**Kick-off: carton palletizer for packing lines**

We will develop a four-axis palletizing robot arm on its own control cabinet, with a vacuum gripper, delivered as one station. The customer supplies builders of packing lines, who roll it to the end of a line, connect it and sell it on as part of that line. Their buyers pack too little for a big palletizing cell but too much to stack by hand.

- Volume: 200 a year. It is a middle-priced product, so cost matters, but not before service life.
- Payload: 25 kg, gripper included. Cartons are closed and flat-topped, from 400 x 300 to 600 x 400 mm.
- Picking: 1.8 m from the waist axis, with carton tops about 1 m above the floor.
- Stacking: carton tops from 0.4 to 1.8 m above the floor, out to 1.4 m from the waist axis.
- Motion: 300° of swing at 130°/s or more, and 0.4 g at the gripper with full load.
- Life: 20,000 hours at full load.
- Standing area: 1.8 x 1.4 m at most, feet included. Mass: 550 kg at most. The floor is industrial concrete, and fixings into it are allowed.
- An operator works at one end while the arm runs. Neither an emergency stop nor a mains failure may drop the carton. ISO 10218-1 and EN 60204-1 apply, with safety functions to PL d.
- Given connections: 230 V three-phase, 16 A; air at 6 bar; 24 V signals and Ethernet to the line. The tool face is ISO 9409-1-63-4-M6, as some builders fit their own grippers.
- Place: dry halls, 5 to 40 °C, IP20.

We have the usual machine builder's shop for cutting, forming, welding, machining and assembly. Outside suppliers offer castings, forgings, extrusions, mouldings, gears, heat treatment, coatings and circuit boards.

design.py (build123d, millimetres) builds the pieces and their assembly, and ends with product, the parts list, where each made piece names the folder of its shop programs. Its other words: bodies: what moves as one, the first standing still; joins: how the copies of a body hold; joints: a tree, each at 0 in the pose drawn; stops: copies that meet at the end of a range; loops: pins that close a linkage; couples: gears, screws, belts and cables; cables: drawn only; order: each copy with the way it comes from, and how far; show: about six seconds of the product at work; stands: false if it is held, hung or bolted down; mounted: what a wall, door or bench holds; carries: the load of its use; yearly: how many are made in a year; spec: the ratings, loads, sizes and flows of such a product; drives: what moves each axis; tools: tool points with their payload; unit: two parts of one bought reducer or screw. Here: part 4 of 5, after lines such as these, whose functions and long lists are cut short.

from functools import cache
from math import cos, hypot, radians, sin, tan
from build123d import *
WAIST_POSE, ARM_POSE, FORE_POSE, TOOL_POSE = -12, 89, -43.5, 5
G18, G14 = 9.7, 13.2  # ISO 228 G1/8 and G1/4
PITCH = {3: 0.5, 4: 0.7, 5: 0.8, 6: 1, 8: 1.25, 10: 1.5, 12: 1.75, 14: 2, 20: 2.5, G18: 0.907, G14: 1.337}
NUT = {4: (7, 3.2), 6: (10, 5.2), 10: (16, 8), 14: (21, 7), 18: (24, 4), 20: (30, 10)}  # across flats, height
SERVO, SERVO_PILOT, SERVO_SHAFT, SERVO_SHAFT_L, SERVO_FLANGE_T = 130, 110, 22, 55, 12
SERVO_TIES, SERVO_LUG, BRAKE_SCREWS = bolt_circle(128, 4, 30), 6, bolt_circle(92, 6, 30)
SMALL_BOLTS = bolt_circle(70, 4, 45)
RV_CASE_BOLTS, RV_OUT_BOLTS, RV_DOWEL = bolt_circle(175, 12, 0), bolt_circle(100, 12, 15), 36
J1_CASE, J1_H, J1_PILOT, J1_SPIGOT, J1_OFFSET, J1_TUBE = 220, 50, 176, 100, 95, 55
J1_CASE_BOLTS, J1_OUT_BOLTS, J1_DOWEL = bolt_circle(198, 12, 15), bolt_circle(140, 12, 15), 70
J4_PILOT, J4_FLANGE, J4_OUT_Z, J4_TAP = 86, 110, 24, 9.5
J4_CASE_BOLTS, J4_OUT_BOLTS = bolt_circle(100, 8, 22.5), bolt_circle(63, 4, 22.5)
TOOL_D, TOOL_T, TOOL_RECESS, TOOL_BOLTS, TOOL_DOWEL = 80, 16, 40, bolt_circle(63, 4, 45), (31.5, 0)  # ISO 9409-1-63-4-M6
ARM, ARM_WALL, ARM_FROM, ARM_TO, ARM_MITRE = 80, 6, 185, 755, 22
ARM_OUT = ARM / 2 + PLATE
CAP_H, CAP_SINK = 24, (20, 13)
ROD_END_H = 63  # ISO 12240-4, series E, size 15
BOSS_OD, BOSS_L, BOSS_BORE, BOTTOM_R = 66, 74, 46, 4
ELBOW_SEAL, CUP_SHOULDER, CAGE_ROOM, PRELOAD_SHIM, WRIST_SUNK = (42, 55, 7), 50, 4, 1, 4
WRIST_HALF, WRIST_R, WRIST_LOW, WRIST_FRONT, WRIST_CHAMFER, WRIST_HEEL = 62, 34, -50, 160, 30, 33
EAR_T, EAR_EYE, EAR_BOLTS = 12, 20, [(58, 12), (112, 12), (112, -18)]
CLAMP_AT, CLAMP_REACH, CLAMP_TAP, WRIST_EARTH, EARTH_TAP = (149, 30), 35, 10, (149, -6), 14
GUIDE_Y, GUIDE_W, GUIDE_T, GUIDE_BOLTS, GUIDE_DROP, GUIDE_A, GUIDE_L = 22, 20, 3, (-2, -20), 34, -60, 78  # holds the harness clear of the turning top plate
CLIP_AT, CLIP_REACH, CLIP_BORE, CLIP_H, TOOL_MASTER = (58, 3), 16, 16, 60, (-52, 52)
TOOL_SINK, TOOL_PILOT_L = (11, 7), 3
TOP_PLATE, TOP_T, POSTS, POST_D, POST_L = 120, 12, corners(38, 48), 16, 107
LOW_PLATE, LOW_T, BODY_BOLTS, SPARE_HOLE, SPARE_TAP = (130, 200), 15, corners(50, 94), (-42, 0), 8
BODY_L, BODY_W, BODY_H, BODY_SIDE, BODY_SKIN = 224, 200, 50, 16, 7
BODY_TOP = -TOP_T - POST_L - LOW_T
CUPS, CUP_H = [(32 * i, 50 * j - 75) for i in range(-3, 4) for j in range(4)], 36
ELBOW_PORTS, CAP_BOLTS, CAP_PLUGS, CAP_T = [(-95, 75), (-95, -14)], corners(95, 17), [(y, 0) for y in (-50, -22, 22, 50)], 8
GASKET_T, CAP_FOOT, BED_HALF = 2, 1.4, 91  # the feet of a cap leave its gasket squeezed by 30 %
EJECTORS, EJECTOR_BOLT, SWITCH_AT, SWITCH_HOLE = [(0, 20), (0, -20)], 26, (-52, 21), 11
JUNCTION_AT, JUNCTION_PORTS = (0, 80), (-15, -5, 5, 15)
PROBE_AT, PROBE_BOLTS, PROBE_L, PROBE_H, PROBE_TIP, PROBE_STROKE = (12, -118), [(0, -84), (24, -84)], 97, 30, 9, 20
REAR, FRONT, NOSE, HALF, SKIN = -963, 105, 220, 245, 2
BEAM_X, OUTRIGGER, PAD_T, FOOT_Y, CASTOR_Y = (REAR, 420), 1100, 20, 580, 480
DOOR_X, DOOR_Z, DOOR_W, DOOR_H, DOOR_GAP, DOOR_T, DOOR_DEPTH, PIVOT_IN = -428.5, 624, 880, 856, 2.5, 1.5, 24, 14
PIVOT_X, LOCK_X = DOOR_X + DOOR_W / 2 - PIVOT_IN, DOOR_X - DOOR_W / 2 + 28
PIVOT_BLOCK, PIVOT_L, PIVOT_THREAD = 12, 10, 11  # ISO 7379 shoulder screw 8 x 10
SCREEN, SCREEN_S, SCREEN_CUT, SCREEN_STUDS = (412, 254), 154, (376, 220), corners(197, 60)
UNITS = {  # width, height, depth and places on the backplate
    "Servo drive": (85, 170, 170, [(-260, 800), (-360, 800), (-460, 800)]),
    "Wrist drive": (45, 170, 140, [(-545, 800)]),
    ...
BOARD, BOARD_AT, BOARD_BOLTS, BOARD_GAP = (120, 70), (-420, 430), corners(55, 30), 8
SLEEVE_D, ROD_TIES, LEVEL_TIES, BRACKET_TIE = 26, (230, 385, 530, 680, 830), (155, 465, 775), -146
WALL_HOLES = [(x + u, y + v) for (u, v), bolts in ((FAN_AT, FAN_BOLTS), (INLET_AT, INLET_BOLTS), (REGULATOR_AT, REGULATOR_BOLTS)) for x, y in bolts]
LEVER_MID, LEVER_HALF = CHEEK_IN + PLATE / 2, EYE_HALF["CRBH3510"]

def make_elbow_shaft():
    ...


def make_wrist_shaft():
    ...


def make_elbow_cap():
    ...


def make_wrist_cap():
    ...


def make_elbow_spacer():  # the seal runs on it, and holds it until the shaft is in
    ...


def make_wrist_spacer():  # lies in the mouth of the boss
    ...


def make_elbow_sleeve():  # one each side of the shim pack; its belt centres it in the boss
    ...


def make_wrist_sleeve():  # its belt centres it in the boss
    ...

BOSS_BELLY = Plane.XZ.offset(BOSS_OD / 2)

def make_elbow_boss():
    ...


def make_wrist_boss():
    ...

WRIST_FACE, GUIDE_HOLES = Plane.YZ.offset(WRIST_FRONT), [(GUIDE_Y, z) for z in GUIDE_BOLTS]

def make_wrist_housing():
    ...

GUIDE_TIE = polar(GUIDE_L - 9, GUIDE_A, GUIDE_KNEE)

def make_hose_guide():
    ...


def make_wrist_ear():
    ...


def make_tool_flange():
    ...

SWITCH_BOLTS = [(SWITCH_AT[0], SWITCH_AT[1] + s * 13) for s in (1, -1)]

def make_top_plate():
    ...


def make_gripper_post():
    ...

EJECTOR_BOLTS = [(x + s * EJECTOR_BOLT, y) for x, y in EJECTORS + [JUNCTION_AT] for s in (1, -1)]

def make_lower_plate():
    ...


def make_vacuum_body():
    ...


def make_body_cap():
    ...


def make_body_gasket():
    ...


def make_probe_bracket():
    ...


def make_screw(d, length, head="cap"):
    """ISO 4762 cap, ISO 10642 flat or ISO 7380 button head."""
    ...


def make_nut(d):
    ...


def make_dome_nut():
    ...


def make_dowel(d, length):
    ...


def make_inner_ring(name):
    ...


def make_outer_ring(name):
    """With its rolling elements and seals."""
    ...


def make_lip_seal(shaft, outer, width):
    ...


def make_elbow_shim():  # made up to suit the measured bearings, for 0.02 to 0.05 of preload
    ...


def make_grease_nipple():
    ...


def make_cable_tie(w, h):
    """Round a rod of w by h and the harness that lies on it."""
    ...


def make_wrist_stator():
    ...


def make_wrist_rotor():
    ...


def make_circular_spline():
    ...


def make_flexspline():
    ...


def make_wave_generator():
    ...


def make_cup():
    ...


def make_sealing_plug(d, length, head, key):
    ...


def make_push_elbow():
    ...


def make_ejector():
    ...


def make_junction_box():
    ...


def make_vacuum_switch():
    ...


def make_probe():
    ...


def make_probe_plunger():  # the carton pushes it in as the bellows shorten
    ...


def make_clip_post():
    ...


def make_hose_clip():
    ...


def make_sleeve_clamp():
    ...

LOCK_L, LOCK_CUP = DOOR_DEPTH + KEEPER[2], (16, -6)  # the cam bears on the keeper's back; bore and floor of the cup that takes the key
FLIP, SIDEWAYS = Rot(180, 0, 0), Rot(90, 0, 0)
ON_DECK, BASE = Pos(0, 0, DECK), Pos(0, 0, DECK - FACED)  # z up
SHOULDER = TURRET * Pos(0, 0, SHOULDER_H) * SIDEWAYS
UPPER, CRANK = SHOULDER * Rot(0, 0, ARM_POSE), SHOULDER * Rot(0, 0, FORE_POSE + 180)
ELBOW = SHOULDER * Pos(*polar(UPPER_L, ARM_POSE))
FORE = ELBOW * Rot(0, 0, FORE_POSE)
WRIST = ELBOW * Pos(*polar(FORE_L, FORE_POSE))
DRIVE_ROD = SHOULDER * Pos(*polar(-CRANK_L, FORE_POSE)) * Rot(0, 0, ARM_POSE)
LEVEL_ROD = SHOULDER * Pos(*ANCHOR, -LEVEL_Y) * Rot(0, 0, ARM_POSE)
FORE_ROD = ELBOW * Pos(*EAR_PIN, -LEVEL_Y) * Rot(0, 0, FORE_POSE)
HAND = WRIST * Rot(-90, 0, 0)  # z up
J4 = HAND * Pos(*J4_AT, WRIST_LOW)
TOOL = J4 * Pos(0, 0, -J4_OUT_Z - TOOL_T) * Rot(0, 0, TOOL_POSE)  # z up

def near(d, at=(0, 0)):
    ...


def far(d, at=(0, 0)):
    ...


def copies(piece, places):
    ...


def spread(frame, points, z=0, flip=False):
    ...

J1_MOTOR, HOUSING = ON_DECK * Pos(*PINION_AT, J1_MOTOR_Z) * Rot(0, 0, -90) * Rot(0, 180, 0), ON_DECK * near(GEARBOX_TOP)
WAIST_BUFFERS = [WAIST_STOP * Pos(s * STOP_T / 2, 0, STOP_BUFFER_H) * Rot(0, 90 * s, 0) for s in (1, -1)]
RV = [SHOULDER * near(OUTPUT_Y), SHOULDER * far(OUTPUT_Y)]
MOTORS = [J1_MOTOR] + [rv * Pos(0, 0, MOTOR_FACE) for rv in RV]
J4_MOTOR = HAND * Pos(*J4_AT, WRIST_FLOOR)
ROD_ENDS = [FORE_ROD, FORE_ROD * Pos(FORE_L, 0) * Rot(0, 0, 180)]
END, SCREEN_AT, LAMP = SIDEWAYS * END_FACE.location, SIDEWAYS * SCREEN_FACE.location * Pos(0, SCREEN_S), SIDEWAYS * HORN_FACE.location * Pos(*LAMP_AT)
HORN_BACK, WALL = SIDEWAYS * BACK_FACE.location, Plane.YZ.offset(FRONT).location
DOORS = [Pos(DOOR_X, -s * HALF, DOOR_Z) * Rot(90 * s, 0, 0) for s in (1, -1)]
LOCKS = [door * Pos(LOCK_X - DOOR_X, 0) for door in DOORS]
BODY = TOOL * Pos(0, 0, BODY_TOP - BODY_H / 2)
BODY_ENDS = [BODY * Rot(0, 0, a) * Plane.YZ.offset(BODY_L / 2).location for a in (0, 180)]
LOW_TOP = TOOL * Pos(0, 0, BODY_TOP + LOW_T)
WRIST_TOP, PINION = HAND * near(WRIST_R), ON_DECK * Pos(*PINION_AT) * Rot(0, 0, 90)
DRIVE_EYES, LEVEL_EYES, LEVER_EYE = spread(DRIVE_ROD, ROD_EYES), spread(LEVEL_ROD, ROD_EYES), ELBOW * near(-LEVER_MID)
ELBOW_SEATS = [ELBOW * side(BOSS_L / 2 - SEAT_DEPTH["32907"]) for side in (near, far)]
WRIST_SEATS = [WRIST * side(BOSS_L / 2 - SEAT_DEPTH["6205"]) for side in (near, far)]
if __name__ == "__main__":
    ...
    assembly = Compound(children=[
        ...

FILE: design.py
        FORE * make_elbow_boss(),  # Elbow boss-1
        WRIST * make_wrist_boss(),  # Wrist boss-1
        *copies(make_outer_ring("32907"), ELBOW_SEATS),  # Elbow outer ring
        *copies(make_inner_ring("32907"), ELBOW_SEATS),  # Elbow inner ring
        *copies(make_lip_seal(*ELBOW_SEAL), [ELBOW * side(BOSS_L / 2 - ELBOW_SEAL[2]) for side in (near, far)]),  # Elbow seal
        FORE * BOSS_BELLY.location * make_grease_nipple(),  # Grease nipple-1
        *copies(make_elbow_spacer(), [ELBOW * side(ARM / 2) * FLIP for side in (near, far)]),  # Elbow spacer
        *copies(make_elbow_sleeve(), [ELBOW * side(0) for side in (near, far)]),  # Elbow sleeve
        ELBOW * make_elbow_shim(),  # Elbow shim-1
        ELBOW * far(LEVER_MID + LEVER_HALF) * make_elbow_shaft(),  # Elbow shaft-1
        ELBOW * near(ARM_OUT) * make_elbow_cap(),  # Elbow cap-1
        ELBOW * near(ARM_OUT + CAP_H - CAP_SINK[1]) * make_screw(12, 30),  # Elbow screw-1
        *copies(make_outer_ring("6205"), WRIST_SEATS),  # Wrist outer ring
        *copies(make_inner_ring("6205"), WRIST_SEATS),  # Wrist inner ring
        *copies(make_wrist_spacer(), [WRIST * side(ARM / 2) * FLIP for side in (near, far)]),  # Wrist spacer
        WRIST * make_wrist_sleeve(),  # Wrist sleeve-1
        WRIST * far(WRIST_HALF) * make_wrist_shaft(),  # Wrist shaft-1
        WRIST * near(WRIST_HALF) * make_wrist_cap(),  # Wrist cap-1
        WRIST * near(WRIST_HALF + 6) * make_screw(8, 20, "flat"),  # Cap screw-1

        HAND * make_wrist_housing(),  # Wrist housing-1
        WRIST * near(-WRIST_HALF) * make_wrist_ear(),  # Wrist ear-1
        *copies(make_screw(6, 20), spread(WRIST, EAR_BOLTS, -WRIST_HALF, True)),  # Ear screw
        WRIST_TOP * Pos(*CLAMP_AT) * make_sleeve_clamp(),  # Sleeve clamp-1
        WRIST_TOP * near(5, CLAMP_AT) * make_screw(5, 12),  # Saddle screw-4
        WRIST * near(-GUIDE_Y) * make_hose_guide(),  # Hose guide-1
        *copies(make_screw(5, 12), spread(HAND * WRIST_FACE.location, GUIDE_HOLES, GUIDE_T)),  # Guide screw
        HAND * Pos(GUIDE_TIE[0], GUIDE_Y, GUIDE_TIE[1]) * Rot(0, -90 - GUIDE_A, 0) * make_cable_tie(GUIDE_T, GUIDE_W),  # Bracket tie-2
        WRIST_TOP * near(0.7, WRIST_EARTH) * make_screw(6, 12),  # Earth screw-1
        J4_MOTOR * make_wrist_stator(),  # Wrist stator-1
        J4_MOTOR * make_wrist_rotor(),  # Wrist rotor-1
        *copies(make_screw(5, 16), spread(J4_MOTOR, SMALL_BOLTS, 7)),  # Wrist motor screw
        J4 * make_circular_spline(),  # Circular spline-1
        J4 * Rot(0, 0, TOOL_POSE) * make_flexspline(),  # Flexspline-1
        J4 * make_wave_generator(),  # Wave generator-1
        J4 * near(-18) * FLIP * make_screw(4, 10),  # Wave screw-1
        *copies(make_screw(5, 18), spread(J4, J4_CASE_BOLTS, -10, True)),  # Spline screw
        TOOL * make_tool_flange(),  # Tool flange-1
        *copies(make_screw(6, 20), spread(TOOL, J4_OUT_BOLTS, TOOL_SINK[1], True)),  # Output screw
        TOOL * near(-8, TOOL_DOWEL) * make_dowel(6, 32),  # Tool dowel-1

        TOOL * make_top_plate(),  # Top plate-1
        *copies(make_screw(6, 25), spread(TOOL, TOOL_BOLTS, -TOP_T, True)),  # Tool screw
        TOOL * Pos(*SWITCH_AT) * make_vacuum_switch(),  # Vacuum switch-1
        *copies(make_screw(3, 10), spread(TOOL, SWITCH_BOLTS, 4)),  # Switch screw
        *copies(make_gripper_post(), spread(TOOL, POSTS, -TOP_T)),  # Gripper post
        *copies(make_dome_nut(), spread(TOOL, POSTS)),  # Post nut
        TOOL * near(BODY_TOP) * make_lower_plate(),  # Lower plate-1
        *copies(make_screw(8, 30, "flat"), spread(TOOL, POSTS, BODY_TOP + 0.24, True)),  # Post screw
        BODY * make_vacuum_body(),  # Vacuum body-1
        *copies(make_screw(5, 25), spread(LOW_TOP, BODY_BOLTS)),  # Body screw
        *copies(make_body_gasket(), [end * near(CAP_FOOT - GASKET_T) for end in BODY_ENDS]),  # Body gasket
        *copies(make_body_cap(), [end * near(CAP_FOOT) for end in BODY_ENDS]),  # Body cap
        *copies(make_screw(4, 16, "button"), [p for end in BODY_ENDS for p in spread(end, CAP_BOLTS, CAP_FOOT + CAP_T)]),  # Body cap screw
        *copies(make_sealing_plug(G14, CAP_T, 17, 6), [p for end in BODY_ENDS for p in spread(end, CAP_PLUGS, CAP_FOOT + CAP_T)]),  # Blanking plug
        *copies(make_cup(), spread(BODY, CUPS, -BODY_H / 2)),  # Suction cup
        *copies(make_push_elbow(), spread(BODY, ELBOW_PORTS, BODY_H / 2)),  # Push elbow
        *copies(make_ejector(), spread(LOW_TOP, EJECTORS)),  # Ejector
        LOW_TOP * Pos(*JUNCTION_AT) * make_junction_box(),  # Junction box-1
        *copies(make_screw(4, 25), spread(LOW_TOP, EJECTOR_BOLTS, 14)),  # Ejector screw
        LOW_TOP * Pos(*CLIP_AT) * make_clip_post(),  # Clip post-1
        LOW_TOP * near(CLIP_H, CLIP_AT) * make_hose_clip(),  # Hose clip-1
        LOW_TOP * near(CLIP_H + 3, CLIP_AT) * make_screw(4, 12),  # Clip screw-1
        LOW_TOP * make_probe_bracket(),  # Probe bracket-1
        *copies(make_screw(4, 12), spread(LOW_TOP, PROBE_BOLTS, 3)),  # Probe screw
        LOW_TOP * Pos(*PROBE_AT) * make_probe(),  # Carton probe-1
        LOW_TOP * Pos(*PROBE_AT) * make_probe_plunger(),  # Probe plunger-1
        *copies(make_nut(18), [LOW_TOP * near(z, PROBE_AT) for z in (3, -4)]),  # Probe nut
    ])


# ================================================================ product
ORANGE, WHITE, BLACK, BRIGHT = "#f4671c paint", "#e9e9ea paint", "blackened steel", "steel"
STEEL, SHEET, C45, SHAFT, ALU = "mild steel S235", "steel DC01", "steel C45", "alloy steel 42CrMo4", "aluminium 6061-T6"
MADE = [
    (STEEL, WHITE, "Floor beam, Outrigger, Beam cap, Foot pad, Front post, Rear post, Top rail, Cross tube, Mounting bar, Keeper, Pivot block, Deck plate, Gusset, Handle"),
    (SHEET, WHITE, "Floor sheet, Near side, Far side, Console, Console back, Roof, Front wall, Nose cover, Door, End hatch, Service cover"),
    (STEEL, ORANGE, "Foot boss, Turret foot, Near cheek, Far cheek, Cheek ring, Cheek rib, Turret wall, Buffer bracket, Arm tube, Arm cap, Drive plate, Bearing plate, Fork plate, Far fork plate, "
                    "Drive rod, Levelling rod, Forearm side, Forearm top, Forearm bottom, Near tail cheek, Far tail cheek, Elbow boss, Wrist boss, Wrist ear"),
    (STEEL, BLACK, "Harness bracket, Hose guide"),
    ("structural steel S355", BLACK, "Waist stop"),
    (C45, BLACK, "Motor flange, Crank, Crank hub, Elbow lever, Elbow cap, Wrist cap, Elbow spacer, Lever spacer, Wrist spacer, Elbow sleeve, Wrist sleeve"),
    (SHAFT, BLACK, "Crank pin, Link pin, Elbow shaft, Tail pin, Wrist shaft, Rod spacer, Link spacer, Front buffer post"),
    (SHAFT, "zinc steel", "Buffer post, Stop dog"),
    (STEEL, "zinc steel", "Cable tube, Forearm rod, Probe bracket, Backplate"),
    (ALU, "aluminium", "Gear housing, Tool flange, Top plate, Gripper post, Lower plate"),
    (ALU, ORANGE, "Wrist housing"),
    (ALU, "black paint", "Body cap"),
    ("aluminium 6063-T6", "aluminium", "Vacuum body"),
    ("foam", "black rubber", "Body gasket"),  # self-adhesive closed-cell EPDM
    ("FR4", "green plastic", "Output board"),
]
# Screws on the arm are of class 12.9 (countersunk 10.9); they and the gripper's go in with medium threadlocker, which has no join of its own
STANDARD = {
    "ISO4762 M3x6": "Board screw", "ISO4762 M3x10": "Switch screw", "ISO4762 M4x8": "Unit screw", "ISO4762 M4x10": "Lamp screw, Wave screw", "ISO4762 M4x12": "Probe screw, Wall screw, Clip screw",
    "ISO4762 M4x25": "Ejector screw", "ISO4762 M5x12": "Saddle screw, Guide screw", "ISO4762 M5x16": "Wrist motor screw", "ISO4762 M5x18": "Spline screw", "ISO4762 M5x25": "Body screw",
    "ISO4762 M6x12": "Backplate screw, Clamp screw, Earth screw", "ISO4762 M6x20": "Ear screw, Output screw", "ISO4762 M6x25": "Tool screw, Case screw", "ISO4762 M6x90": "Gear screw",
    "ISO4762 M8x25": "Motor screw", "ISO4762 M8x30": "Waist screw", "ISO4762 M8x35": "Housing screw", "ISO4762 M8x55": "Flange screw",
    "ISO4762 M10x50": "Turret screw", "ISO4762 M10x70": "Arm screw", "ISO4762 M10x90": "Crank screw", "ISO4762 M12x30": "Elbow screw, Dog screw", "ISO4762 M12x35": "Stop screw", "ISO4762 M12x40": "Buffer screw", "ISO4026 M12x16": "Deck plug",
    "ISO10642 M4x12": "Mount screw", "ISO10642 M6x20": "Pinion screw", "ISO10642 M8x20": "Cap screw", "ISO10642 M8x30": "Post screw", "ISO10642 M8x40": "Link screw", "ISO10642 M10x70": "Tail pin screw", "ISO10642 M12x55": "Crank pin screw",
    "ISO7380 M4x8": "Cover screw, Hatch screw", "ISO7380 M5x8": "Cam screw", "ISO7380 M4x16": "Body cap screw",
    "ISO4032 M4": "Screen nut", "ISO4032 M6": "Earth nut", "ISO4035 M14": "Rod nut", "ISO4035 M20": "Foot nut", "DIN1587 M10": "Post nut", "CLINCH M4": "Clinch nut",
    "ISO2338 8x20": "Dowel", "ISO2338 8x55": "Housing dowel", "ISO2338 8x40": "Crank dowel", "ISO2338 6x32": "Tool dowel", "ISO2338 25x45": "Elbow stop pin", "ORING 142x3": "Flange seal",
    "BEARING 6205": "Wrist outer ring, Wrist inner ring",
}
PLATED_SCREWS = "Body cap screw, Spline screw, Motor screw, Hatch screw, Saddle screw, Lamp screw"


def bought(name, finish, grams, material="steel", **more):
    return {"bought": name, "finish": finish, "material": material, "grams": grams, **more}


def male(d, z0, z1, pitch=None, places=((0, 0),), is_male=True):
    return [{"male": is_male, "d": d, "pitch": pitch or PITCH[d], "from": [*p, z0], "to": [*p, z1]} for p in places]


def female(d, z0, z1, pitch=None, places=((0, 0),)):
    return male(d, z0, z1, pitch, places, False)


MOTOR = "AC servo motor 230 V 1.5 kW, 130 mm, 7.2 N m at 2000 rpm, 21 N m peak, 3000 rpm at most, with 16 N m holding brake and 17-bit absolute safety encoder"
WRIST_MOTOR = "AC servo motor 230 V 400 W, 60 mm, 1.27 N m 3000 rpm, with shaft seal and 17-bit absolute encoder"
WAIST_REDUCER = "hollow cycloidal reducer 220 mm 122:1 490 N m, with centre gear and pinion"
SHOULDER_REDUCER = "cycloidal reducer 190 mm 141:1 784 N m"
WRIST_REDUCER = "strain wave reducer size 25 50:1, with crossed roller bearing"
LOCK, LAMP_NAME, PROBE = "quarter-turn cam lock 20 mm for a double-bit key (DIN 43668)", "LED signal lamp 24 V 2 W on a folding foot", "carton sensor M18 24 V with a side lead and a spring plunger, 20 mm stroke, 3 N"
ROD_END, LEFT_ROD_END = "rod end bearing ISO 12240-4 E 15, M14", "rod end bearing ISO 12240-4 E 15, M14 left-hand"
ROD_END_THREAD = [{"male": True, "d": 14, "pitch": 2, "from": [ROD_END_H - 34, 0, 0], "to": [ROD_END_H, 0, 0]}]
LINK_BEARING, HUB_BEARING, GEAR_BEARING = "spherical plain bearing GE15 UK 15 x 26 x 12, PTFE lined", "ball bearing 61824-2RS C3 120 x 150 x 16", "ball bearing 61814 70 x 90 x 10"
ROD_BEARING, LEVER_BEARING = "spherical plain bearing GE25 UK-2RS 25 x 42 x 20, PTFE lined", "sealed crossed roller bearing CRBH3510 35 x 60 x 10"
DARK, GREY = "#17181a paint", "#8d9094 plastic"
BOUGHT = {
    "Servo stator": bought(MOTOR, "#2b2826 paint", 4200), "Servo rotor": bought(MOTOR, BRIGHT, 1700, threads=female(6, -SERVO_SHAFT_L, 18 - SERVO_SHAFT_L)), "Servo brake": bought(MOTOR, DARK, 1500), "Servo encoder": bought(MOTOR, DARK, 250, "aluminium"),
    "Power plug": bought(MOTOR, "#3a3c3a paint", 90, "aluminium"), "Encoder plug": bought(MOTOR, "nickel", 35, "aluminium"),
    "Servo screw": bought(MOTOR, "zinc steel", 1.3),
    "Wrist stator": bought(WRIST_MOTOR, DARK, 950), "Wrist rotor": bought(WRIST_MOTOR, BRIGHT, 350, threads=female(4, -30, -20)),
    "Waist case": bought(WAIST_REDUCER, "#77746f paint", 6200, threads=female(8, 0, 24, places=J1_CASE_BOLTS)),
    "Waist carrier": bought(WAIST_REDUCER, "#3b2a24 paint", 7000, threads=female(10, J1_H + 1, J1_H - 18, places=J1_OUT_BOLTS)),
    "Centre gear": bought(WAIST_REDUCER, BRIGHT, 1500), "Waist pinion": bought(WAIST_REDUCER, BRIGHT, 250),
    "Shoulder case": bought(SHOULDER_REDUCER, BLACK, 3800), "Shoulder carrier": bought(SHOULDER_REDUCER, BLACK, 5300), "Input gear": bought(SHOULDER_REDUCER, BRIGHT, 300),
    "Circular spline": bought(WRIST_REDUCER, "#55565a paint", 750), "Wave generator": bought(WRIST_REDUCER, BRIGHT, 200),
    "Flexspline": bought(WRIST_REDUCER, BRIGHT, 550, threads=female(6, -J4_OUT_Z, 13 - J4_OUT_Z, places=J4_OUT_BOLTS)),
    "Hub outer ring": bought(HUB_BEARING, BLACK, 400), "Hub inner ring": bought(HUB_BEARING, BLACK, 200), "Gear outer ring": bought(GEAR_BEARING, BRIGHT, 90), "Gear inner ring": bought(GEAR_BEARING, BRIGHT, 50),
    "Rod outer ring": bought(ROD_BEARING, BLACK, 55), "Rod inner ring": bought(ROD_BEARING, BRIGHT, 60), "Link outer ring": bought(LINK_BEARING, BLACK, 13), "Link inner ring": bought(LINK_BEARING, BRIGHT, 14),
    "Lever outer ring": bought(LEVER_BEARING, BRIGHT, 85), "Lever inner ring": bought(LEVER_BEARING, BRIGHT, 45),
    "Elbow outer ring": bought("taper roller bearing 32907 35 x 55 x 14", BRIGHT, 75), "Elbow inner ring": bought("taper roller bearing 32907 35 x 55 x 14", BRIGHT, 45),
    "Rod circlip": bought("circlip DIN 472 42 x 1.75", BLACK, 5, "spring steel", flexible=True), "Link circlip": bought("circlip DIN 472 26 x 1.2", BLACK, 2, "spring steel", flexible=True),
    "Lever circlip": bought("circlip DIN 472 60 x 2", BLACK, 11, "spring steel", flexible=True),
    # The wrist's rod end is left-handed, so that turning the rod sets the flange level
    "Rod end": bought(ROD_END, BLACK, 120, threads=ROD_END_THREAD), "Rod end ball": bought(ROD_END, BRIGHT, 20),
    "Left rod end": bought(LEFT_ROD_END, BLACK, 120, threads=ROD_END_THREAD), "Left rod end ball": bought(LEFT_ROD_END, BRIGHT, 20),
    "Left rod nut": bought("thin nut DIN 439 M14 left-hand", BLACK, 12, threads=female(14, 0, NUT[14][1])),
    "Elbow shim": bought("shim rings DIN 988 35 x 45, a pack of 0.3 to 2", BRIGHT, 5), "Elbow seal": bought("radial lip seal 42 x 55 x 7", "black rubber", 10, "rubber NBR"),
    "Grease nipple": bought("flush grease nipple DIN 3405 M6", "zinc steel", 2, threads=male(6, 0, -5.5)), "Housing seal": bought("O-ring 230 x 3", "black rubber", 6, "rubber NBR"),
    "Pinion seal": bought("radial lip seal 45 x 62 x 7", "black rubber", 16, "rubber NBR"),
    "Grease plug": bought("sealing plug M6", BLACK, 3, threads=male(6, 0, -8)), "Sleeve clamp": bought("cable clamp 27 with a foot for M5", "black plastic", 6, "PA6"),
    "Bracket tie": bought("cable tie 4.8 x 160", "white plastic", 1, "PA6", flexible=True),
    "Shaft seal": bought("radial lip seal 35 x 52 x 7", "black rubber", 12, "rubber NBR"), "Tube seal": bought("radial lip seal 55 x 70 x 8", "black rubber", 20, "rubber NBR"),
    "Buffer": bought("polyurethane bush 28 x 24, 92 Shore A, to press on a 20 pin", "#9a978a plastic", 9, "TPU"), "Front buffer": bought("polyurethane bush 55 x 80, 92 Shore A, to slide on a 30 pin", "black rubber", 155, "TPU"),
    "Elbow buffer": bought("polyurethane bush 37 x 24, 92 Shore A, to press on a 25 pin", "black rubber", 17, "TPU"),
    "Waist buffer": bought("rubber buffer 25 x 10 with an M6 stud", "black rubber", 12, "rubber NR", threads=male(6, 0, -8)), "Cable saddle": bought("cable clamp 22 with a foot for M5", GREY, 6, "PA6"),
    "Tie mount": bought("cable tie mount for a countersunk M4", "black plastic", 2, "PA6"), "Hose clip": bought("hose clip 16 with a foot for M4", "black plastic", 2, "PA6"),
    "Clip post": bought("hexagon spacer M4 x 60, male and female", "zinc steel", 19, threads=male(4, 0, -8) + female(4, CLIP_H, CLIP_H - 11)),
    "Rod tie": bought("cable tie 4.8 x 200", "white plastic", 1, "PA6", flexible=True), "Link tie": bought("cable tie 4.8 x 160", "white plastic", 1, "PA6", flexible=True),
    "Suction cup": bought("bellows suction cup 31 mm with G1/8 stem and flow check", "#1c62b8 plastic", 14, "silicone", threads=male(G18, 0, 6)),
    "Blanking plug": bought("sealing plug G1/4", "zinc steel", 12, threads=male(G14, 0, -CAP_T)),
    "Push elbow": bought("push-in elbow G1/8 for 8 mm hose", "black plastic", 14, "brass", threads=male(G18, 0, -6)),
    "Ejector": bought("compact vacuum ejector with a normally open 24 V 1.2 W valve and blow-off", "black plastic", 120, "PA6-GF30"), "Vacuum switch": bought("two-port vacuum switch 24 V", "#7f9a8c plastic", 25, "ABS"),
    "Carton probe": bought(PROBE, "stainless steel", 90, threads=male(18, -45, 18, 1)), "Probe plunger": bought(PROBE, "stainless steel", 30),
    "Probe nut": bought("lock nut M18x1", "stainless steel", 6, threads=female(18, 0, 4, 1)),
    "Levelling foot": bought("levelling foot M20 x 100, base 100 with anchor lug", "zinc steel", 900, threads=male(20, 36, 135)), "Floor anchor": {"bought": "concrete screw 12 x 80", "finish": "zinc steel", "material": "steel"},
    "Castor": bought("stem castor 50 mm M12 x 20, 200 kg", "dark grey paint", 600, threads=male(12, 0, PAD_T)),
    "Door pivot": bought("shoulder screw ISO 7379 8 x 10, M6", BLACK, 11, threads=male(6, -PIVOT_L, -PIVOT_L - PIVOT_THREAD)), "Door washer": bought("spacer 8.2 x 16 x 4", "white plastic", 0.7, "PA6"),
    "Lock barrel": bought(LOCK, "chrome", 35, "zinc", threads=male(20, 0, -14, 1.5)), "Lock plug": bought(LOCK, "chrome", 16, threads=female(5, -LOCK_L - 3, 7 - LOCK_L)),
    "Lock cam": bought("ramped cam 35 mm for a quarter-turn lock", "zinc steel", 15), "Door bumper": bought("self-adhesive bumper 12 x 25", "black rubber", 3, "rubber EPDM"),
    "Lock nut": bought("lock nut M20x1.5", "zinc steel", 10, threads=female(20, 0, 5, 1.5)),
    "Document frame": bought("self-adhesive document frame A4", "#8b8c8e plastic", 60, "PVC"), "Sign": bought("self-adhesive round sign plate 112", "#27488c plastic", 50, "PVC"),
    "Earth stud": bought("earth weld stud M6 x 14", "copper", 5, threads=male(6, 3, 14)), "Grommet": bought("split cable grommet 70 x 34", "black rubber", 35, "rubber EPDM"),
    "Earth washer": bought("toothed lock washer DIN 6798 A 6.4", "zinc steel", 0.35),
    "Loom clamp": bought("rubber-lined cable clamp 34 on an M6 stand-off", "zinc steel", 110, threads=[{"male": False, "d": 6, "pitch": 1, "from": [FRONT - SKIN, 0, 0], "to": [FRONT - SKIN - 14, 0, 0]}]),
    "Isolator plate": bought("isolator front plate 64 x 64", "#d9b820 plastic", 15, "PA6"), "Legend plate": bought("self-adhesive legend plate 27 x 18", GREY, 1, "PVC"),
    "Junction box": bought("sensor and valve junction box, 4 x M8", "#3c4046 plastic", 60, "PA6"),
    "Isolator knob": bought("rotary isolator handle", "#a3242c plastic", 60, "PA6", threads=male(22, 0, -14, 1.5)),
    "Isolator contacts": bought("load switch 3-pole 25 A with terminal shrouds", "black plastic", 120, "PA6", threads=female(22, 0, -14, 1.5)),
    "Emergency stop": bought("emergency stop head 22 mm, twist to release", "#b5202a plastic", 35, "PA6", threads=male(22, 0, -14, 1.5)), "Stop guard": bought("emergency stop guard", "#f0b400 plastic", 30, "ABS"),
    "Green button": bought("lit push button head 22 mm, green", "#1fae6a plastic", 18, "PC", threads=male(22, 0, -14, 1.5)),
    "Red button": bought("push button head 22 mm, red", "#b5202a plastic", 18, "PC", threads=male(22, 0, -14, 1.5)),
    "Release key": bought("key switch head 22 mm, two positions", "black plastic", 45, "PA6", threads=male(22, 0, -14, 1.5)),
    "Release button": bought("push button head 22 mm, black", "black plastic", 18, "PC", threads=male(22, 0, -14, 1.5)),
    "Contact block": bought("contact block 2 x 24 V 3 A with its fixing ring", "black plastic", 30, "PA6", threads=female(22, 0, -14, 1.5)),
    "Touchscreen": bought("panel PC with 15.6 inch touchscreen 24 V 30 W", "#14201f plastic", 3800, "aluminium", threads=male(4, 0, -10, places=SCREEN_STUDS)),
    "Lamp base": bought(LAMP_NAME, "white plastic", 110, "ABS"), "Lamp lens": bought(LAMP_NAME, "#46f59a plastic", 40, "PC"),
    "Filter fan": bought("filter fan 120 mm 24 V 5 W", GREY, 350, "ABS"), "Mains inlet": bought("IEC 60309 inlet 16 A 3P+E", "#27488c plastic", 180, "PA6"),
    "Air inlet": bought("bulkhead union M16x1 for 8 mm hose", "nickel", 35, "brass", threads=male(16, 0, -16, 1)), "Air nut": bought("lock nut M16x1", "nickel", 6, "brass", threads=female(16, 0, 5, 1)),
    "Air regulator": bought("filter regulator G1/4 with lockable shut-off valve and push-in fittings", "#3c4046 plastic", 300, "aluminium"),
    "Gate socket": bought("panel socket M12, 8-pole, for the fence's gate switch", "nickel", 20, "brass", threads=male(16, 0, -14, 1.5)),
    "Line socket": bought("panel socket M12, 12-pole, for the conveyor's and the pallet place's 24 V signals", "nickel", 20, "brass", threads=male(16, 0, -14, 1.5)),
    "Network socket": bought("panel socket M12, D-coded, for Ethernet", "nickel", 20, "brass", threads=male(16, 0, -14, 1.5)),
    "Socket nut": bought("lock nut M16x1.5", "nickel", 6, "brass", threads=female(16, 0, 5, 1.5)),
    "Fuse block": bought("fuse block 24 V, 8 x 3 A", GREY, 160, "PA6"), "Earth block": bought("earth terminal block, 14-way", "#7fa61e plastic", 130, "brass"),
    "Servo drive": bought("servo drive 230 V 1.5 kW 11 A, 28 A peak, with two-channel safe torque off, precharge, 24 V control supply, brake output, dynamic brake and encoder battery", "#3c4046 plastic", 2200, "aluminium"),
    "Wrist drive": bought("servo drive 230 V 400 W 2.8 A, 9 A peak, with two-channel safe torque off, precharge, 24 V control supply, braking resistor and encoder battery", "#3c4046 plastic", 900, "aluminium"),
    "Controller": bought("four-axis motion controller 24 V 15 W with EtherCAT, Ethernet and I/O", "#2a3f66 plastic", 1100, "aluminium"),
    "Axis monitor": bought("safe position and speed monitor for three axes 24 V 5 W, category 3, PL d", "#f0c400 plastic", 350, "PA6"),
    "Breaker": bought("circuit breaker 3-pole C16", "white plastic", 350, "PA6"), "Mains filter": bought("mains filter 3-phase 16 A, finger-safe", "aluminium", 800, "aluminium"),
    "Contactor": bought("contactor 3-pole 18 A with a mirror contact, coil 24 V, finger-safe", GREY, 480, "PA6"), "Safety relay": bought("two-channel safety relay 24 V for three inputs, with delayed contacts and feedback loop, PL e", "#f0c400 plastic", 350, "PA6"),
    "Power supply": bought("power supply 230 V to 24 V 10 A", "aluminium", 1000, "aluminium"), "Supply buffer": bought("capacitor buffer module 24 V 15 A, 6 kJ, with a mains-failure contact", "aluminium", 1150, "aluminium"),
    "Brake resistor": bought("braking resistor 40 ohm 200 W with thermal switch", "aluminium", 350, "aluminium"),
    "Distribution block": bought("distribution block 3-pole 80 A, finger-safe", GREY, 200, "PA6"), "Wrist breaker": bought("circuit breaker 3-pole C4", "white plastic", 350, "PA6"),
    "Board spacer": bought("hexagon spacer M3 x 8, male and female", "brass", 2, "brass", threads=male(3, 0, -5) + female(3, BOARD_GAP, BOARD_GAP - 6)),
}
PIECES = {name: {"folder": name.lower().replace(" ", "_"), "material": material, "finish": finish} for material, finish, names in MADE for name in names.split(", ")}
PIECES |= {name: {"bought": size} for size, names in STANDARD.items() for name in names.split(", ")} | BOUGHT
for name in PLATED_SCREWS.split(", "):
    PIECES[name]["finish"] = "zinc steel"
PIECES["Gripper post"]["threads"] = male(10, TOP_T - 2, TOP_T + 10)


def n(piece, first=1, last=None):
    """The copies of a piece, from first to last."""
    return [f"{piece}-{k}" for k in range(first, (last or first) + 1)]


def one(names):
    return [f"{name}-1" for name in names.split(", ")]


def at(frame, *point):
    return [round(v, 3) for v in (frame * Pos(*point)).position]


def toward(frame, *way):
    return [round(v, 5) for v in (frame * Pos(*way)).position - frame.position]


WORLD, UP, DOWN = Pos(), [0, 0, 1], [0, 0, -1]
NEAR, FAR = toward(SHOULDER, 0, 0, 1), toward(SHOULDER, 0, 0, -1)


def servo(k):
    screws = len(SERVO_TIES + BRAKE_SCREWS)
    return [f"{part}-{k}" for part in ("Servo stator", "Servo brake", "Servo encoder", "Power plug", "Encoder plug")] + n("Servo screw", screws * (k - 1) + 1, screws * k)


def link_pin(k):
    return n("Link pin", k) + n("Link spacer", k) + n("Link screw", k)


def earth_point(k):
    return n("Earth stud", k) + n("Earth washer", k) + n("Earth nut", k)


LINK_TIES, MOUNTS, MOUNT_SCREWS = (n(piece, 1, len(LEVEL_TIES)) for piece in ("Link tie", "Tie mount", "Mount screw"))
BODIES = {
    "cabinet": one("Deck plate"),
    "turret": one("Waist carrier, Cable tube, Foot boss, Turret foot, Near cheek, Far cheek, Dowel, Stop dog, Dog screw, Grommet, Harness bracket, Bracket tie") + n("Cheek ring", 1, 2) + n("Cheek rib", 1, 4)
    + one("Buffer, Buffer post, Front buffer, Front buffer post, Buffer bracket") + n("Buffer screw", 1, 2) + n("Case screw", 1, 8)
    + n("Turret wall", 1, 2) + n("Turret screw", 1, len(J1_OUT_BOLTS)) + n("Cable saddle", 1, 2) + n("Saddle screw", 1, 3) + n("Shoulder case", 1, 2) + n("Flange seal", 1, 2) + n("Motor flange", 1, 2) + n("Shaft seal", 1, 2) + n("Grease plug", 2, 6)
    + n("Flange screw", 1, 24) + servo(2) + servo(3) + n("Motor screw", 5, 12) + link_pin(1) + n("Link inner ring") + earth_point(3),
    "upper arm": one("Arm tube, Drive plate, Bearing plate, Shoulder carrier, Hub outer ring, Elbow shaft, Elbow cap, Elbow screw, Elbow shim, Lever spacer, Elbow stop pin, Elbow buffer, Fork plate, Far fork plate") + n("Arm cap", 1, 2)
    + n("Arm screw", 1, len(RV_OUT_BOLTS)) + n("Dowel", 2) + n("Elbow inner ring", 1, 2) + n("Elbow spacer", 1, 2) + n("Elbow sleeve", 1, 2) + n("Lever inner ring"),
    "crank": one("Crank, Crank hub, Crank dowel, Hub inner ring, Crank pin, Crank pin screw, Rod spacer") + n("Shoulder carrier", 2) + n("Crank screw", 1, len(RV_OUT_BOLTS)) + n("Rod inner ring"),
    "drive rod": one("Drive rod") + n("Rod outer ring", 1, 2) + n("Rod circlip", 1, 2),
    "forearm": n("Forearm side", 1, 2) + one("Forearm top, Forearm bottom, Elbow boss, Wrist boss, Tail pin, Tail pin screw, Near tail cheek, Far tail cheek") + n("Elbow outer ring", 1, 2) + n("Wrist outer ring", 1, 2)
    + n("Rod inner ring", 2) + n("Rod spacer", 2) + n("Elbow seal", 1, 2) + n("Grease nipple"),
    "levelling rod": one("Levelling rod") + n("Link outer ring", 1, 2) + n("Link circlip", 1, 2) + LINK_TIES + MOUNTS + MOUNT_SCREWS,
    "elbow lever": one("Elbow lever, Lever circlip, Lever outer ring, Rod end ball") + link_pin(2) + link_pin(3) + n("Link inner ring", 2),
    "forearm rod": one("Forearm rod, Rod end, Rod nut, Left rod end, Left rod nut") + n("Rod tie", 1, len(ROD_TIES)),
    "wrist": one("Wrist housing, Wrist ear, Wrist shaft, Wrist sleeve, Wrist cap, Cap screw, Wrist stator, Circular spline, Sleeve clamp, Earth screw") + n("Ear screw", 1, 3) + n("Wrist inner ring", 1, 2) + n("Wrist spacer", 1, 2)
    + n("Wrist motor screw", 1, 4) + n("Spline screw", 1, 8) + link_pin(4) + one("Left rod end ball, Hose guide") + n("Guide screw", 1, 2) + n("Bracket tie", 2) + n("Saddle screw", 4) + n("Earth washer", 6),
    "gripper": one("Flexspline, Tool flange, Tool dowel, Top plate, Vacuum switch, Lower plate, Vacuum body, Probe bracket, Carton probe, Junction box, Clip post, Hose clip, Clip screw") + n("Output screw", 1, 4) + n("Tool screw", 1, 4) + n("Switch screw", 1, 2)
    + n("Gripper post", 1, 4) + n("Post nut", 1, 4) + n("Post screw", 1, 4) + n("Body screw", 1, 4) + n("Body gasket", 1, 2) + n("Body cap", 1, 2) + n("Body cap screw", 1, 8) + n("Blanking plug", 1, 8)
    + n("Suction cup", 1, len(CUPS)) + n("Push elbow", 1, 2) + n("Ejector", 1, 2) + n("Ejector screw", 1, 6) + n("Probe screw", 1, 2) + n("Probe nut", 1, 2),
    "plunger": one("Probe plunger"), "centre gear": one("Centre gear, Gear inner ring"),
    "J1 rotor": one("Servo rotor, Waist pinion, Pinion screw"), "J2 rotor": n("Servo rotor", 2) + one("Input gear, Gear screw"), "J3 rotor": n("Servo rotor", 3) + n("Input gear", 2) + n("Gear screw", 2),
    "J4 rotor": one("Wrist rotor, Wave generator, Wave screw"),
    "near door": one("Door, Lock barrel, Lock nut, Document frame") + n("Door bumper", 1, 2) + earth_point(4), "near lock": one("Lock plug, Lock cam, Cam screw"),
    "far door": n("Door", 2) + n("Lock barrel", 2) + n("Lock nut", 2) + n("Door bumper", 3, 4) + earth_point(5), "far lock": n("Lock plug", 2) + n("Lock cam", 2) + n("Cam screw", 2),
}


def joined(how, piece, others):
    return [[other, piece, how] for other in others]


CONSOLE_NUTS, BACK_NUTS, WALL_NUTS = n("Clinch nut", 1, 3), n("Clinch nut", 4, 7), n("Clinch nut", 8, 7 + len(WALL_HOLES))
JOINS = [
    # MAG fillet welds; the skins are stitch welded and ground
    *[j for k in (1, 2) for j in joined("weld", f"Floor beam-{k}", n("Outrigger", 1, 2) + n("Front post", k) + n("Rear post", k) + one("Floor sheet"))],
    *[j for k in (1, 2) for j in joined("weld", f"Outrigger-{k}", n("Beam cap", 2 * k - 1, 2 * k) + n("Foot pad", 2 * k - 1, 2 * k))],
    *[j for k in (1, 2) for j in joined("weld", f"Top rail-{k}", n("Front post", k) + n("Rear post", k) + n("Cross tube", 1, 3) + one("Deck plate, Roof"))],
    *[j for post in ("Front post-2", "Rear post-2") for j in joined("weld", post, n("Mounting bar", 1, 2))],
    *[j for k in (1, 2) for j in joined("weld", f"Rear post-{k}", n("Keeper", k) + one("Console"))],
    *[[f"Pivot block-{2 * k - j}", f"{tube}-{k}", "weld"] for k in (1, 2) for j, tube in enumerate(("Top rail", "Floor beam"))],
    *[j for k, side in enumerate(("Near side-1", "Far side-1"), 1) for j in joined("weld", side, one("Console, Console back, Roof, Front wall, Nose cover") + n("Floor beam", k) + n("Gusset", k))],
    *joined("weld", "Nose cover-1", n("Gusset", 1, 2)), ["Handle-1", "Console-1", "weld"],
    *joined("weld", "Turret foot-1", one("Foot boss, Near cheek, Far cheek") + n("Turret wall", 1, 2) + n("Cheek rib", 1, 4)),
    *joined("weld", "Near cheek-1", n("Cheek ring", 1) + n("Turret wall", 1, 2) + n("Cheek rib", 2, 3)),
    *joined("weld", "Far cheek-1", n("Cheek ring", 2) + n("Turret wall", 1, 2) + n("Cheek rib", 1) + n("Cheek rib", 4)),
    *joined("weld", "Buffer bracket-1", ["Turret foot-1", "Turret wall-2"]),
    # The hub plates' laps are welded all round, with a leg of 5; their toes, on tube and plates and round the corners, are burr-ground before the arm is bored and painted
    *joined("weld", "Arm tube-1", one("Drive plate, Bearing plate, Fork plate, Far fork plate") + n("Arm cap", 1, 2)),
    *[j for k, side in enumerate(("Near", "Far"), 1) for j in joined("weld", f"Forearm side-{k}", one(f"Forearm top, Forearm bottom, Elbow boss, Wrist boss, {side} tail cheek"))],
    ["Forearm top-1", "Forearm bottom-1", "weld"], *joined("weld", "Deck plate-1", n("Cross tube", 2, 3)),
    # stud welds
    *[[f"Earth stud-{k}", piece, "weld"] for k, piece in enumerate(one("Mounting bar, End hatch, Turret foot") + n("Door", 1, 2), 1)],
    *joined("press", "Drive rod-1", n("Rod outer ring", 1, 2)), *joined("press", "Levelling rod-1", n("Link outer ring", 1, 2)), ["Lever outer ring-1", "Elbow lever-1", "press"],
    *joined("press", "Elbow boss-1", n("Elbow outer ring", 1, 2) + n("Elbow seal", 1, 2)), *joined("press", "Wrist boss-1", n("Wrist outer ring", 1, 2)),
    ["Hub outer ring-1", "Bearing plate-1", "press"], ["Hub inner ring-1", "Crank hub-1", "press"], ["Gear inner ring-1", "Centre gear-1", "press"],
    ["Rod spacer-1", "Crank-1", "press"], ["Rod spacer-2", "Far tail cheek-1", "press"],
    *[[f"Link spacer-{k}", piece, "press"] for k, piece in enumerate(one("Far cheek, Elbow lever, Elbow lever, Wrist ear"), 1)],
    ["Buffer-1", "Buffer post-1", "press"], *joined("press", "Elbow stop pin-1", one("Bearing plate, Elbow buffer")),
    ["Dowel-1", "Foot boss-1", "press"], ["Dowel-2", "Drive plate-1", "press"], ["Crank dowel-1", "Crank-1", "press"], ["Tool dowel-1", "Tool flange-1", "press"],
    *joined("press", "Gear housing-1", one("Tube seal, Pinion seal")), *[[f"Shaft seal-{k}", f"Motor flange-{k}", "press"] for k in (1, 2)], *joined("press", "Deck plate-1", n("Housing dowel", 1, 2)),
    *joined("press", "Console-1", CONSOLE_NUTS), *joined("press", "Console back-1", BACK_NUTS), *joined("press", "Front wall-1", WALL_NUTS), ["Grommet-1", "Turret foot-1", "press"],
    *joined("snap", "Drive rod-1", n("Rod circlip", 1, 2)), *joined("snap", "Levelling rod-1", n("Link circlip", 1, 2)), ["Lever circlip-1", "Elbow lever-1", "snap"],
    *joined("tie", "Forearm rod-1", n("Rod tie", 1, len(ROD_TIES))), *[[tie, mount, "tie"] for tie, mount in zip(LINK_TIES, MOUNTS)],
    ["Bracket tie-1", "Harness bracket-1", "tie"], ["Bracket tie-2", "Hose guide-1", "tie"],
    *[[f"Flange seal-{k}", f"Shoulder case-{k}", "press"] for k in (1, 2)],
    # Retaining compound holds and seals the cable tube. Waist case, circular spline and the screws that pass through a grease room are bedded on flange sealant, which isn't listed
    ["Cable tube-1", "Waist carrier-1", "glue"],
    # self-adhesive
    ["Document frame-1", "Door-1", "glue"], ["Sign-1", "End hatch-1", "glue"], *joined("glue", "Console-1", n("Legend plate", 1, 3)), *[[f"Body gasket-{k}", f"Body cap-{k}", "glue"] for k in (1, 2)],
    *[j for k in (1, 2) for j in joined("glue", f"Door-{k}", n("Door bumper", 2 * k - 1, 2 * k))],
]


def hinge(name, on, moves, frame, axis=FAR, **more):
    return {"name": name, "type": "hinge", "on": on, "moves": moves, "at": at(frame, 0, 0, 0), "axis": axis, **more}


# Ranges. J1 is 165 each way from the cabinet's axis; J2 from 40 back to 85 forward; J3 from 25 above level to 105 below.
# Controller and axis monitor also keep the forearm within 65 of square to the upper arm, and the gripper clear of cabinet, console and operator; each range is listed by itself
LEAN, DROOP = 90 - ARM_POSE, -FORE_POSE
DOOR_OPEN = 99

JOINTS = [
    hinge("J1", "cabinet", "turret", BASE * near(J1_H / 2), UP, range=[-165 - WAIST_POSE, 165 - WAIST_POSE]),
    hinge("J2", "turret", "upper arm", RV[0] * near(36), range=[-40 - LEAN, 85 - LEAN], after={"J3": 22 - DROOP}),
    hinge("J3", "turret", "crank", RV[1] * near(36), range=[-25 - DROOP, 105 - DROOP], after={"J2": 40 - LEAN}),
    hinge("elbow", "upper arm", "forearm", ELBOW), hinge("crank pin", "crank", "drive rod", DRIVE_ROD), hinge("anchor pin", "turret", "levelling rod", LEVEL_ROD),
    hinge("lever pivot", "upper arm", "elbow lever", LEVER_EYE), hinge("lever pin", "elbow lever", "forearm rod", FORE_ROD), hinge("wrist pivot", "forearm", "wrist", WRIST),
    hinge("J4", "wrist", "gripper", J4 * near(-15), UP, range=[-360 - TOOL_POSE, 360 - TOOL_POSE]),
    hinge("centre gear", "cabinet", "centre gear", BASE * near(-5), UP), hinge("J1 rotor", "cabinet", "J1 rotor", J1_MOTOR, UP),
    hinge("J2 rotor", "turret", "J2 rotor", MOTORS[1]), hinge("J3 rotor", "turret", "J3 rotor", MOTORS[2]), hinge("J4 rotor", "wrist", "J4 rotor", J4_MOTOR, UP),
    {"name": "probe", "type": "slide", "on": "gripper", "moves": "plunger", "at": at(LOW_TOP, *PROBE_AT, -50), "axis": UP, "range": [0, PROBE_STROKE]},
    *[joint for k, (side, leaf, lock) in enumerate(zip(("near", "far"), DOORS, LOCKS), 1) for joint in (
        hinge(f"{side} door", "cabinet", f"{side} door", leaf * Pos(PIVOT_X - DOOR_X, 0, -PIVOT_IN), toward(leaf, 0, 1, 0), range=[0, DOOR_OPEN], after={f"{side} lock": 90}),
        hinge(f"{side} lock", f"{side} door", f"{side} lock", lock * near(-10), [0, 1, 0], range=[0, 90], holds_by=[f"Lock cam-{k}", f"Keeper-{k}"]))],  # both cams open upward
]


def put(names, way, travel):
    return {"put": [names] if isinstance(names, str) else names, "from": way, "travel": travel}


def move(names, *legs):
    return {"put": [names] if isinstance(names, str) else names, "path": [[v * far_by for v in way] for way, far_by in legs]}


def group(name, *steps):
    return {"group": name, "steps": list(steps)}


def eye_steps(name, k):
    """The bearing is pressed down onto the shoulder, then the circlip goes in."""
    return [put(n(f"{name} outer ring", k) + n(f"{name} inner ring", k), NEAR, 30), put(n(f"{name} circlip", k), NEAR, 15)]


def motor(k, way):
    """A shoulder servo takes its input gear on the bench."""
    inward = [-v for v in way]
    return group(f"servo {k}", {"put": servo(k) + n("Servo rotor", k)}, put(f"Input gear-{k - 1}", inward, 60), put(f"Gear screw-{k - 1}", inward, 100)), put(f"@servo {k}", way, 150)


def earth_nut(k, way):
    return [put(f"Earth {part}-{k}", way, 20) for part in ("washer", "nut")]


def with_nuts(sheet, nuts, way):
    return group(sheet.lower(), {"put": [f"{sheet}-1"]}, put(nuts, [-v for v in way], 10))


def door(k, out, inward):
    """A door with its lock; pivots and cam go in through the end hatch."""
    return (group(f"door {k}", {"put": [f"Door-{k}"]}, put(f"Earth stud-{k + 3}", inward, 30), *earth_nut(k + 3, inward), put(n("Lock barrel", k) + n("Lock plug", k), out, 50), put(f"Lock nut-{k}", inward, 40),
                  put(n("Door bumper", 2 * k - 1, 2 * k), inward, 30)),
            put(f"Door washer-{k}", UP, 40), put(f"@door {k}", out, 60),
            *[move(f"Door pivot-{2 * k - j}", lift, (REARWARD, 80), (inward, 115), (REARWARD, 1000)) for j, lift in enumerate(((DOWN, 70), (UP, 95)))],
            *[move(f"{part}-{k}", (inward, 70), (REARWARD, 200)) for part in ("Lock cam", "Cam screw")])


FRONTWARD, REARWARD, NEARSIDE, FARSIDE = [1, 0, 0], [-1, 0, 0], [0, -1, 0], [0, 1, 0]
SCREEN_OUT, LAMP_OUT, BACK_OUT = (toward(frame, 0, 0, 1) for frame in (SCREEN_AT, LAMP, HORN_BACK))
ARM_UP, ARM_DOWN, ROD_BACK, FORE_UP = toward(UPPER, 1, 0, 0), toward(UPPER, -1, 0, 0), toward(LEVEL_ROD, 0, 1, 0), toward(FORE, 0, 1, 0)
BEHIND, AHEAD, CAP_OUT = toward(SHOULDER, -1, 0, 0), toward(SHOULDER, 1, 0, 0), [toward(end, 0, 0, 1) for end in BODY_ENDS]
PANEL_UNITS = [copy for name, unit in UNITS.items() for copy in n(name, 1, len(unit[3]))]
ORDER = [
    # frame and skins, welded and then coated
    {"put": ["Outrigger-1"]}, put(n("Floor beam", 1, 2), UP, 100), put("Outrigger-2", UP, 100), put(["Beam cap-1", "Beam cap-3"], FARSIDE, 20), put(["Beam cap-2", "Beam cap-4"], NEARSIDE, 20),
    put(n("Foot pad", 1, 4), DOWN, 30), put("Floor sheet-1", UP, 40), put(n("Front post", 1, 2) + n("Rear post", 1, 2), UP, 50), put(n("Mounting bar", 1, 2), NEARSIDE, 30),
    put("Earth stud-1", NEARSIDE, 20), put(["Keeper-1", "Pivot block-1"], NEARSIDE, 40), put(["Keeper-2", "Pivot block-3"], FARSIDE, 40),
    # the deck is milled on the welded top frame, before that goes onto the posts
    group("top frame", {"put": ["Top rail-1"]}, put(n("Cross tube", 1, 3), UP, 100), put("Top rail-2", UP, 100), put("Deck plate-1", UP, 30), put(["Pivot block-2", "Pivot block-4"], DOWN, 20)),
    put("@top frame", UP, 50), put("Roof-1", UP, 30), put("Near side-1", NEARSIDE, 40), with_nuts("Console back", BACK_NUTS, BACK_OUT), put("@console back", FARSIDE, 40), put("Far side-1", FARSIDE, 40),
    with_nuts("Front wall", WALL_NUTS, FRONTWARD), put("@front wall", FRONTWARD, 130), put("Nose cover-1", FRONTWARD, 130), put(n("Gusset", 1, 2), FRONTWARD, 130),
    with_nuts("Console", CONSOLE_NUTS, LAMP_OUT), move("@console", (SCREEN_OUT, 300)), put("Handle-1", REARWARD, 30),
    put(n("Levelling foot", 1, 4) + n("Castor", 1, 4), DOWN, 70), put(n("Foot nut", 1, 4), UP, 50), *earth_nut(1, NEARSIDE),
    # waist
    group("waist reducer", {"put": one("Waist case, Waist carrier, Centre gear")}, put(one("Gear outer ring, Gear inner ring"), DOWN, 20)),
    put("@waist reducer", UP, 70), put("Cable tube-1", UP, 150), move(n("Waist screw", 1, 12), (DOWN, 140), (REARWARD, 200), (NEARSIDE, 400)),
    group("waist stop", {"put": ["Waist stop-1"]}, *[put(f"Waist buffer-{k}", toward(buffer, 0, 0, 1), 20) for k, buffer in enumerate(WAIST_BUFFERS, 1)]),
    put("@waist stop", UP, 20), put(n("Stop screw", 1, 2) + n("Deck plug", 1, 4), UP, 70),
    group("gear housing", {"put": ["Gear housing-1"]}, put(one("Tube seal, Pinion seal, Housing seal"), UP, 50), put("Grease plug-1", DOWN, 20)),
    put(n("Housing dowel", 1, 2), UP, 60), move("@gear housing", (DOWN, 70), (REARWARD, 21), (DOWN, 60), (REARWARD, 110), (NEARSIDE, 400)), put(n("Housing screw", 1, 6), UP, 50),
    group("servo 1", {"put": servo(1) + n("Servo rotor", 1)}, put("Waist pinion-1", UP, 60), put("Pinion screw-1", UP, 30)),
    move("@servo 1", (DOWN, 110), (NEARSIDE, 400)), move(n("Motor screw", 1, 4), (DOWN, 300), (NEARSIDE, 400)),
    # turret
    group("turret", {"put": ["Turret foot-1"]}, put("Foot boss-1", DOWN, 20), put("Earth stud-3", UP, 20), put(one("Near cheek, Far cheek"), UP, 20), put(n("Turret wall", 1, 2), UP, 400), put("Buffer bracket-1", UP, 60),
          put("Cheek ring-1", NEAR, 40), put("Cheek ring-2", FAR, 40), put(n("Cheek rib", 2, 3), NEAR, 50), put(["Cheek rib-1", "Cheek rib-4"], FAR, 50), put("Dowel-1", DOWN, 20), put("Stop dog-1", DOWN, 20), put("Dog screw-1", DOWN, 40),
          put(["Grommet-1", "Grease plug-2"], UP, 30), *earth_nut(3, UP), move("Link spacer-1", (NEAR, 20), (BEHIND, 100))),
    put("@turret", UP, 60), put(n("Turret screw", 1, len(J1_OUT_BOLTS)), UP, 400),
    put(one("Harness bracket") + n("Cable saddle", 2), FAR, 50), put(n("Saddle screw", 2, 3), FAR, 50), put("Cable saddle-1", NEAR, 50), put("Saddle screw-1", NEAR, 50),
    group("buffer", {"put": ["Buffer post-1"]}, put("Buffer-1", NEAR, 60)), move("@buffer", (NEAR, 10), (BEHIND, 100)), put("Buffer screw-1", FAR, 60),
    put("Front buffer-1", AHEAD, 100), put("Front buffer post-1", FAR, 130), put("Buffer screw-2", NEAR, 60),
    # levelling rod
    group("levelling rod", {"put": ["Levelling rod-1"]}, *eye_steps("Link", 1), *eye_steps("Link", 2), put(MOUNTS, ROD_BACK, 20), put(MOUNT_SCREWS, ROD_BACK, 20)),
    move("@levelling rod", (NEAR, 10), (BEHIND, 100)), move("Link pin-1", (NEAR, 45), (BEHIND, 100)), move("Link screw-1", (NEAR, 55), (BEHIND, 100)),
    # upper arm and crank
    put(one("Shoulder case, Shoulder carrier"), NEAR, 110), put(n("Case screw", 1, 4), NEAR, 40),
    group("upper arm", {"put": ["Arm tube-1"]}, put("Arm cap-1", ARM_DOWN, 20), put("Arm cap-2", ARM_UP, 70), put(["Drive plate-1", "Fork plate-1"], NEAR, 20), put(one("Bearing plate, Far fork plate"), FAR, 20),
          put("Dowel-2", NEAR, 20), put(one("Lever spacer, Elbow stop pin"), FAR, 50), move("Elbow buffer-1", (NEAR, 30), (AHEAD, 100)),
          group("hub", {"put": ["Crank hub-1"]}, put(one("Hub outer ring, Hub inner ring"), FAR, 25)), put("@hub", FAR, 40),
          group("crank", {"put": ["Crank-1"]}, put("Crank dowel-1", FAR, 20), put("Rod spacer-1", NEAR, 20)), move("@crank", (NEAR, 36), (ARM_DOWN, 260))),
    move("@upper arm", (FAR, 10), (toward(SHOULDER, 0.2, 1, 0), 400)), put(n("Arm screw", 1, len(RV_OUT_BOLTS)), NEAR, 100),
    put(n("Shoulder case", 2) + n("Shoulder carrier", 2), FAR, 110), put(n("Case screw", 5, 8), FAR, 40), put(n("Crank screw", 1, len(RV_OUT_BOLTS)), FAR, 120),
    *[s for k, way in ((1, NEAR), (2, FAR)) for s in (
        put(f"Flange seal-{k}", way, 90), group(f"flange {k}", {"put": [f"Motor flange-{k}"]}, put(f"Shaft seal-{k}", way, 80), put(n("Grease plug", 2 * k + 1, 2 * k + 2), way, 60)), put(f"@flange {k}", way, 90),
        put(n("Flange screw", 12 * k - 11, 12 * k), way, 130), *motor(k + 1, way), put(n("Motor screw", 4 * k + 1, 4 * k + 4), way, 200))],
    # elbow lever and forearm
    group("elbow lever", {"put": ["Elbow lever-1"]}, *eye_steps("Lever", 1), put(n("Link spacer", 2, 3), NEAR, 20)),
    put("@elbow lever", FAR, 60), put("Link pin-2", NEAR, 45), put("Link screw-2", NEAR, 55),
    group("forearm", {"put": ["Forearm side-2"]}, put(one("Elbow boss, Wrist boss, Far tail cheek"), NEAR, 20), put("Forearm bottom-1", NEAR, 80), put("Forearm top-1", NEAR, 80),
          group("near side", {"put": ["Forearm side-1"]}, put("Near tail cheek-1", FAR, 20)), put("@near side", NEAR, 30),
          move("Rod spacer-2", (NEAR, 8), (FORE_UP, 120)), put("Grease nipple-1", toward(FORE, 0, -1, 0), 20),
          *[s for name, between in (("Elbow", ["Elbow sleeve-1", "Elbow shim-1", "Elbow sleeve-2"]), ("Wrist", ["Wrist sleeve-1"])) for s in (
              put(one(f"{name} outer ring, {name} inner ring"), NEAR, 30), *[put(ring, FAR, 70) for ring in between], put(n(f"{name} outer ring", 2) + n(f"{name} inner ring", 2), FAR, 30))],
          *[s for k, way in ((1, NEAR), (2, FAR)) for s in (put(f"Elbow seal-{k}", way, 15), put(n("Elbow spacer", k) + n("Wrist spacer", k), way, 15))]),
    put("@forearm", UP, 250),
    put("Elbow shaft-1", FAR, 190), put("Elbow cap-1", NEAR, 20), put("Elbow screw-1", NEAR, 50),
    group("drive rod", {"put": ["Drive rod-1"]}, *eye_steps("Rod", 1), *eye_steps("Rod", 2)),
    move("@drive rod", (NEAR, 3), (BEHIND, 200)), put("Crank pin-1", NEAR, 150), put("Crank pin screw-1", NEAR, 150), put("Tail pin-1", NEAR, 80), put("Tail pin screw-1", NEAR, 100),
    # wrist
    group("wrist", {"put": ["Wrist housing-1"]}, put("Wrist ear-1", FAR, 20), put(n("Ear screw", 1, 3) + n("Link spacer", 4), FAR, 30), put(one("Wrist stator, Wrist rotor"), UP, 110), put(n("Wrist motor screw", 1, 4), UP, 130),
          put(["Sleeve clamp-1", "Earth washer-6"], UP, 20), put(["Saddle screw-4", "Earth screw-1"], UP, 30), put("Hose guide-1", AHEAD, 20), put(n("Guide screw", 1, 2), AHEAD, 30),
          put("Wave generator-1", DOWN, 40), put("Wave screw-1", DOWN, 20), put(one("Circular spline, Flexspline"), DOWN, 40), put(n("Spline screw", 1, 8), DOWN, 40),
          group("tool flange", {"put": ["Tool flange-1"]}, put("Tool dowel-1", DOWN, 40)), put("@tool flange", DOWN, 20), put(n("Output screw", 1, 4), DOWN, 40)),
    put("@wrist", AHEAD, 100), put("Wrist shaft-1", FAR, 140), put("Wrist cap-1", NEAR, 20), put("Cap screw-1", NEAR, 40),
    group("forearm rod", {"put": ["Forearm rod-1"]}, *[s for name, end in zip(("Rod", "Left rod"), ROD_ENDS) for s in (
        group(f"{name.lower()} end", {"put": one(f"{name} end, {name} end ball")}, put(f"{name} nut-1", toward(end, 1, 0, 0), 45)), put(f"@{name.lower()} end", toward(end, -1, 0, 0), 45))]),
    put("@forearm rod", FORE_UP, 100), put("Link pin-3", NEAR, 150), put("Link screw-3", NEAR, 150), put("Link pin-4", FAR, 45), put("Link screw-4", FAR, 55),
    # gripper
    group("top plate", {"put": ["Top plate-1"]}, put(n("Gripper post", 1, 4), DOWN, 30), put(n("Post nut", 1, 4) + one("Vacuum switch"), UP, 30), put(n("Switch screw", 1, 2), UP, 35)),
    put("@top plate", DOWN, 50), put(n("Tool screw", 1, 4), DOWN, 150),
    group("lower plate", {"put": ["Lower plate-1"]}, put(n("Ejector", 1, 2) + one("Probe bracket, Junction box, Clip post"), UP, 20), put("Hose clip-1", UP, 20),
          put(n("Ejector screw", 1, 6) + n("Probe screw", 1, 2) + n("Clip screw"), UP, 50)),
    put("@lower plate", DOWN, 60), put(n("Post screw", 1, 4), DOWN, 40),
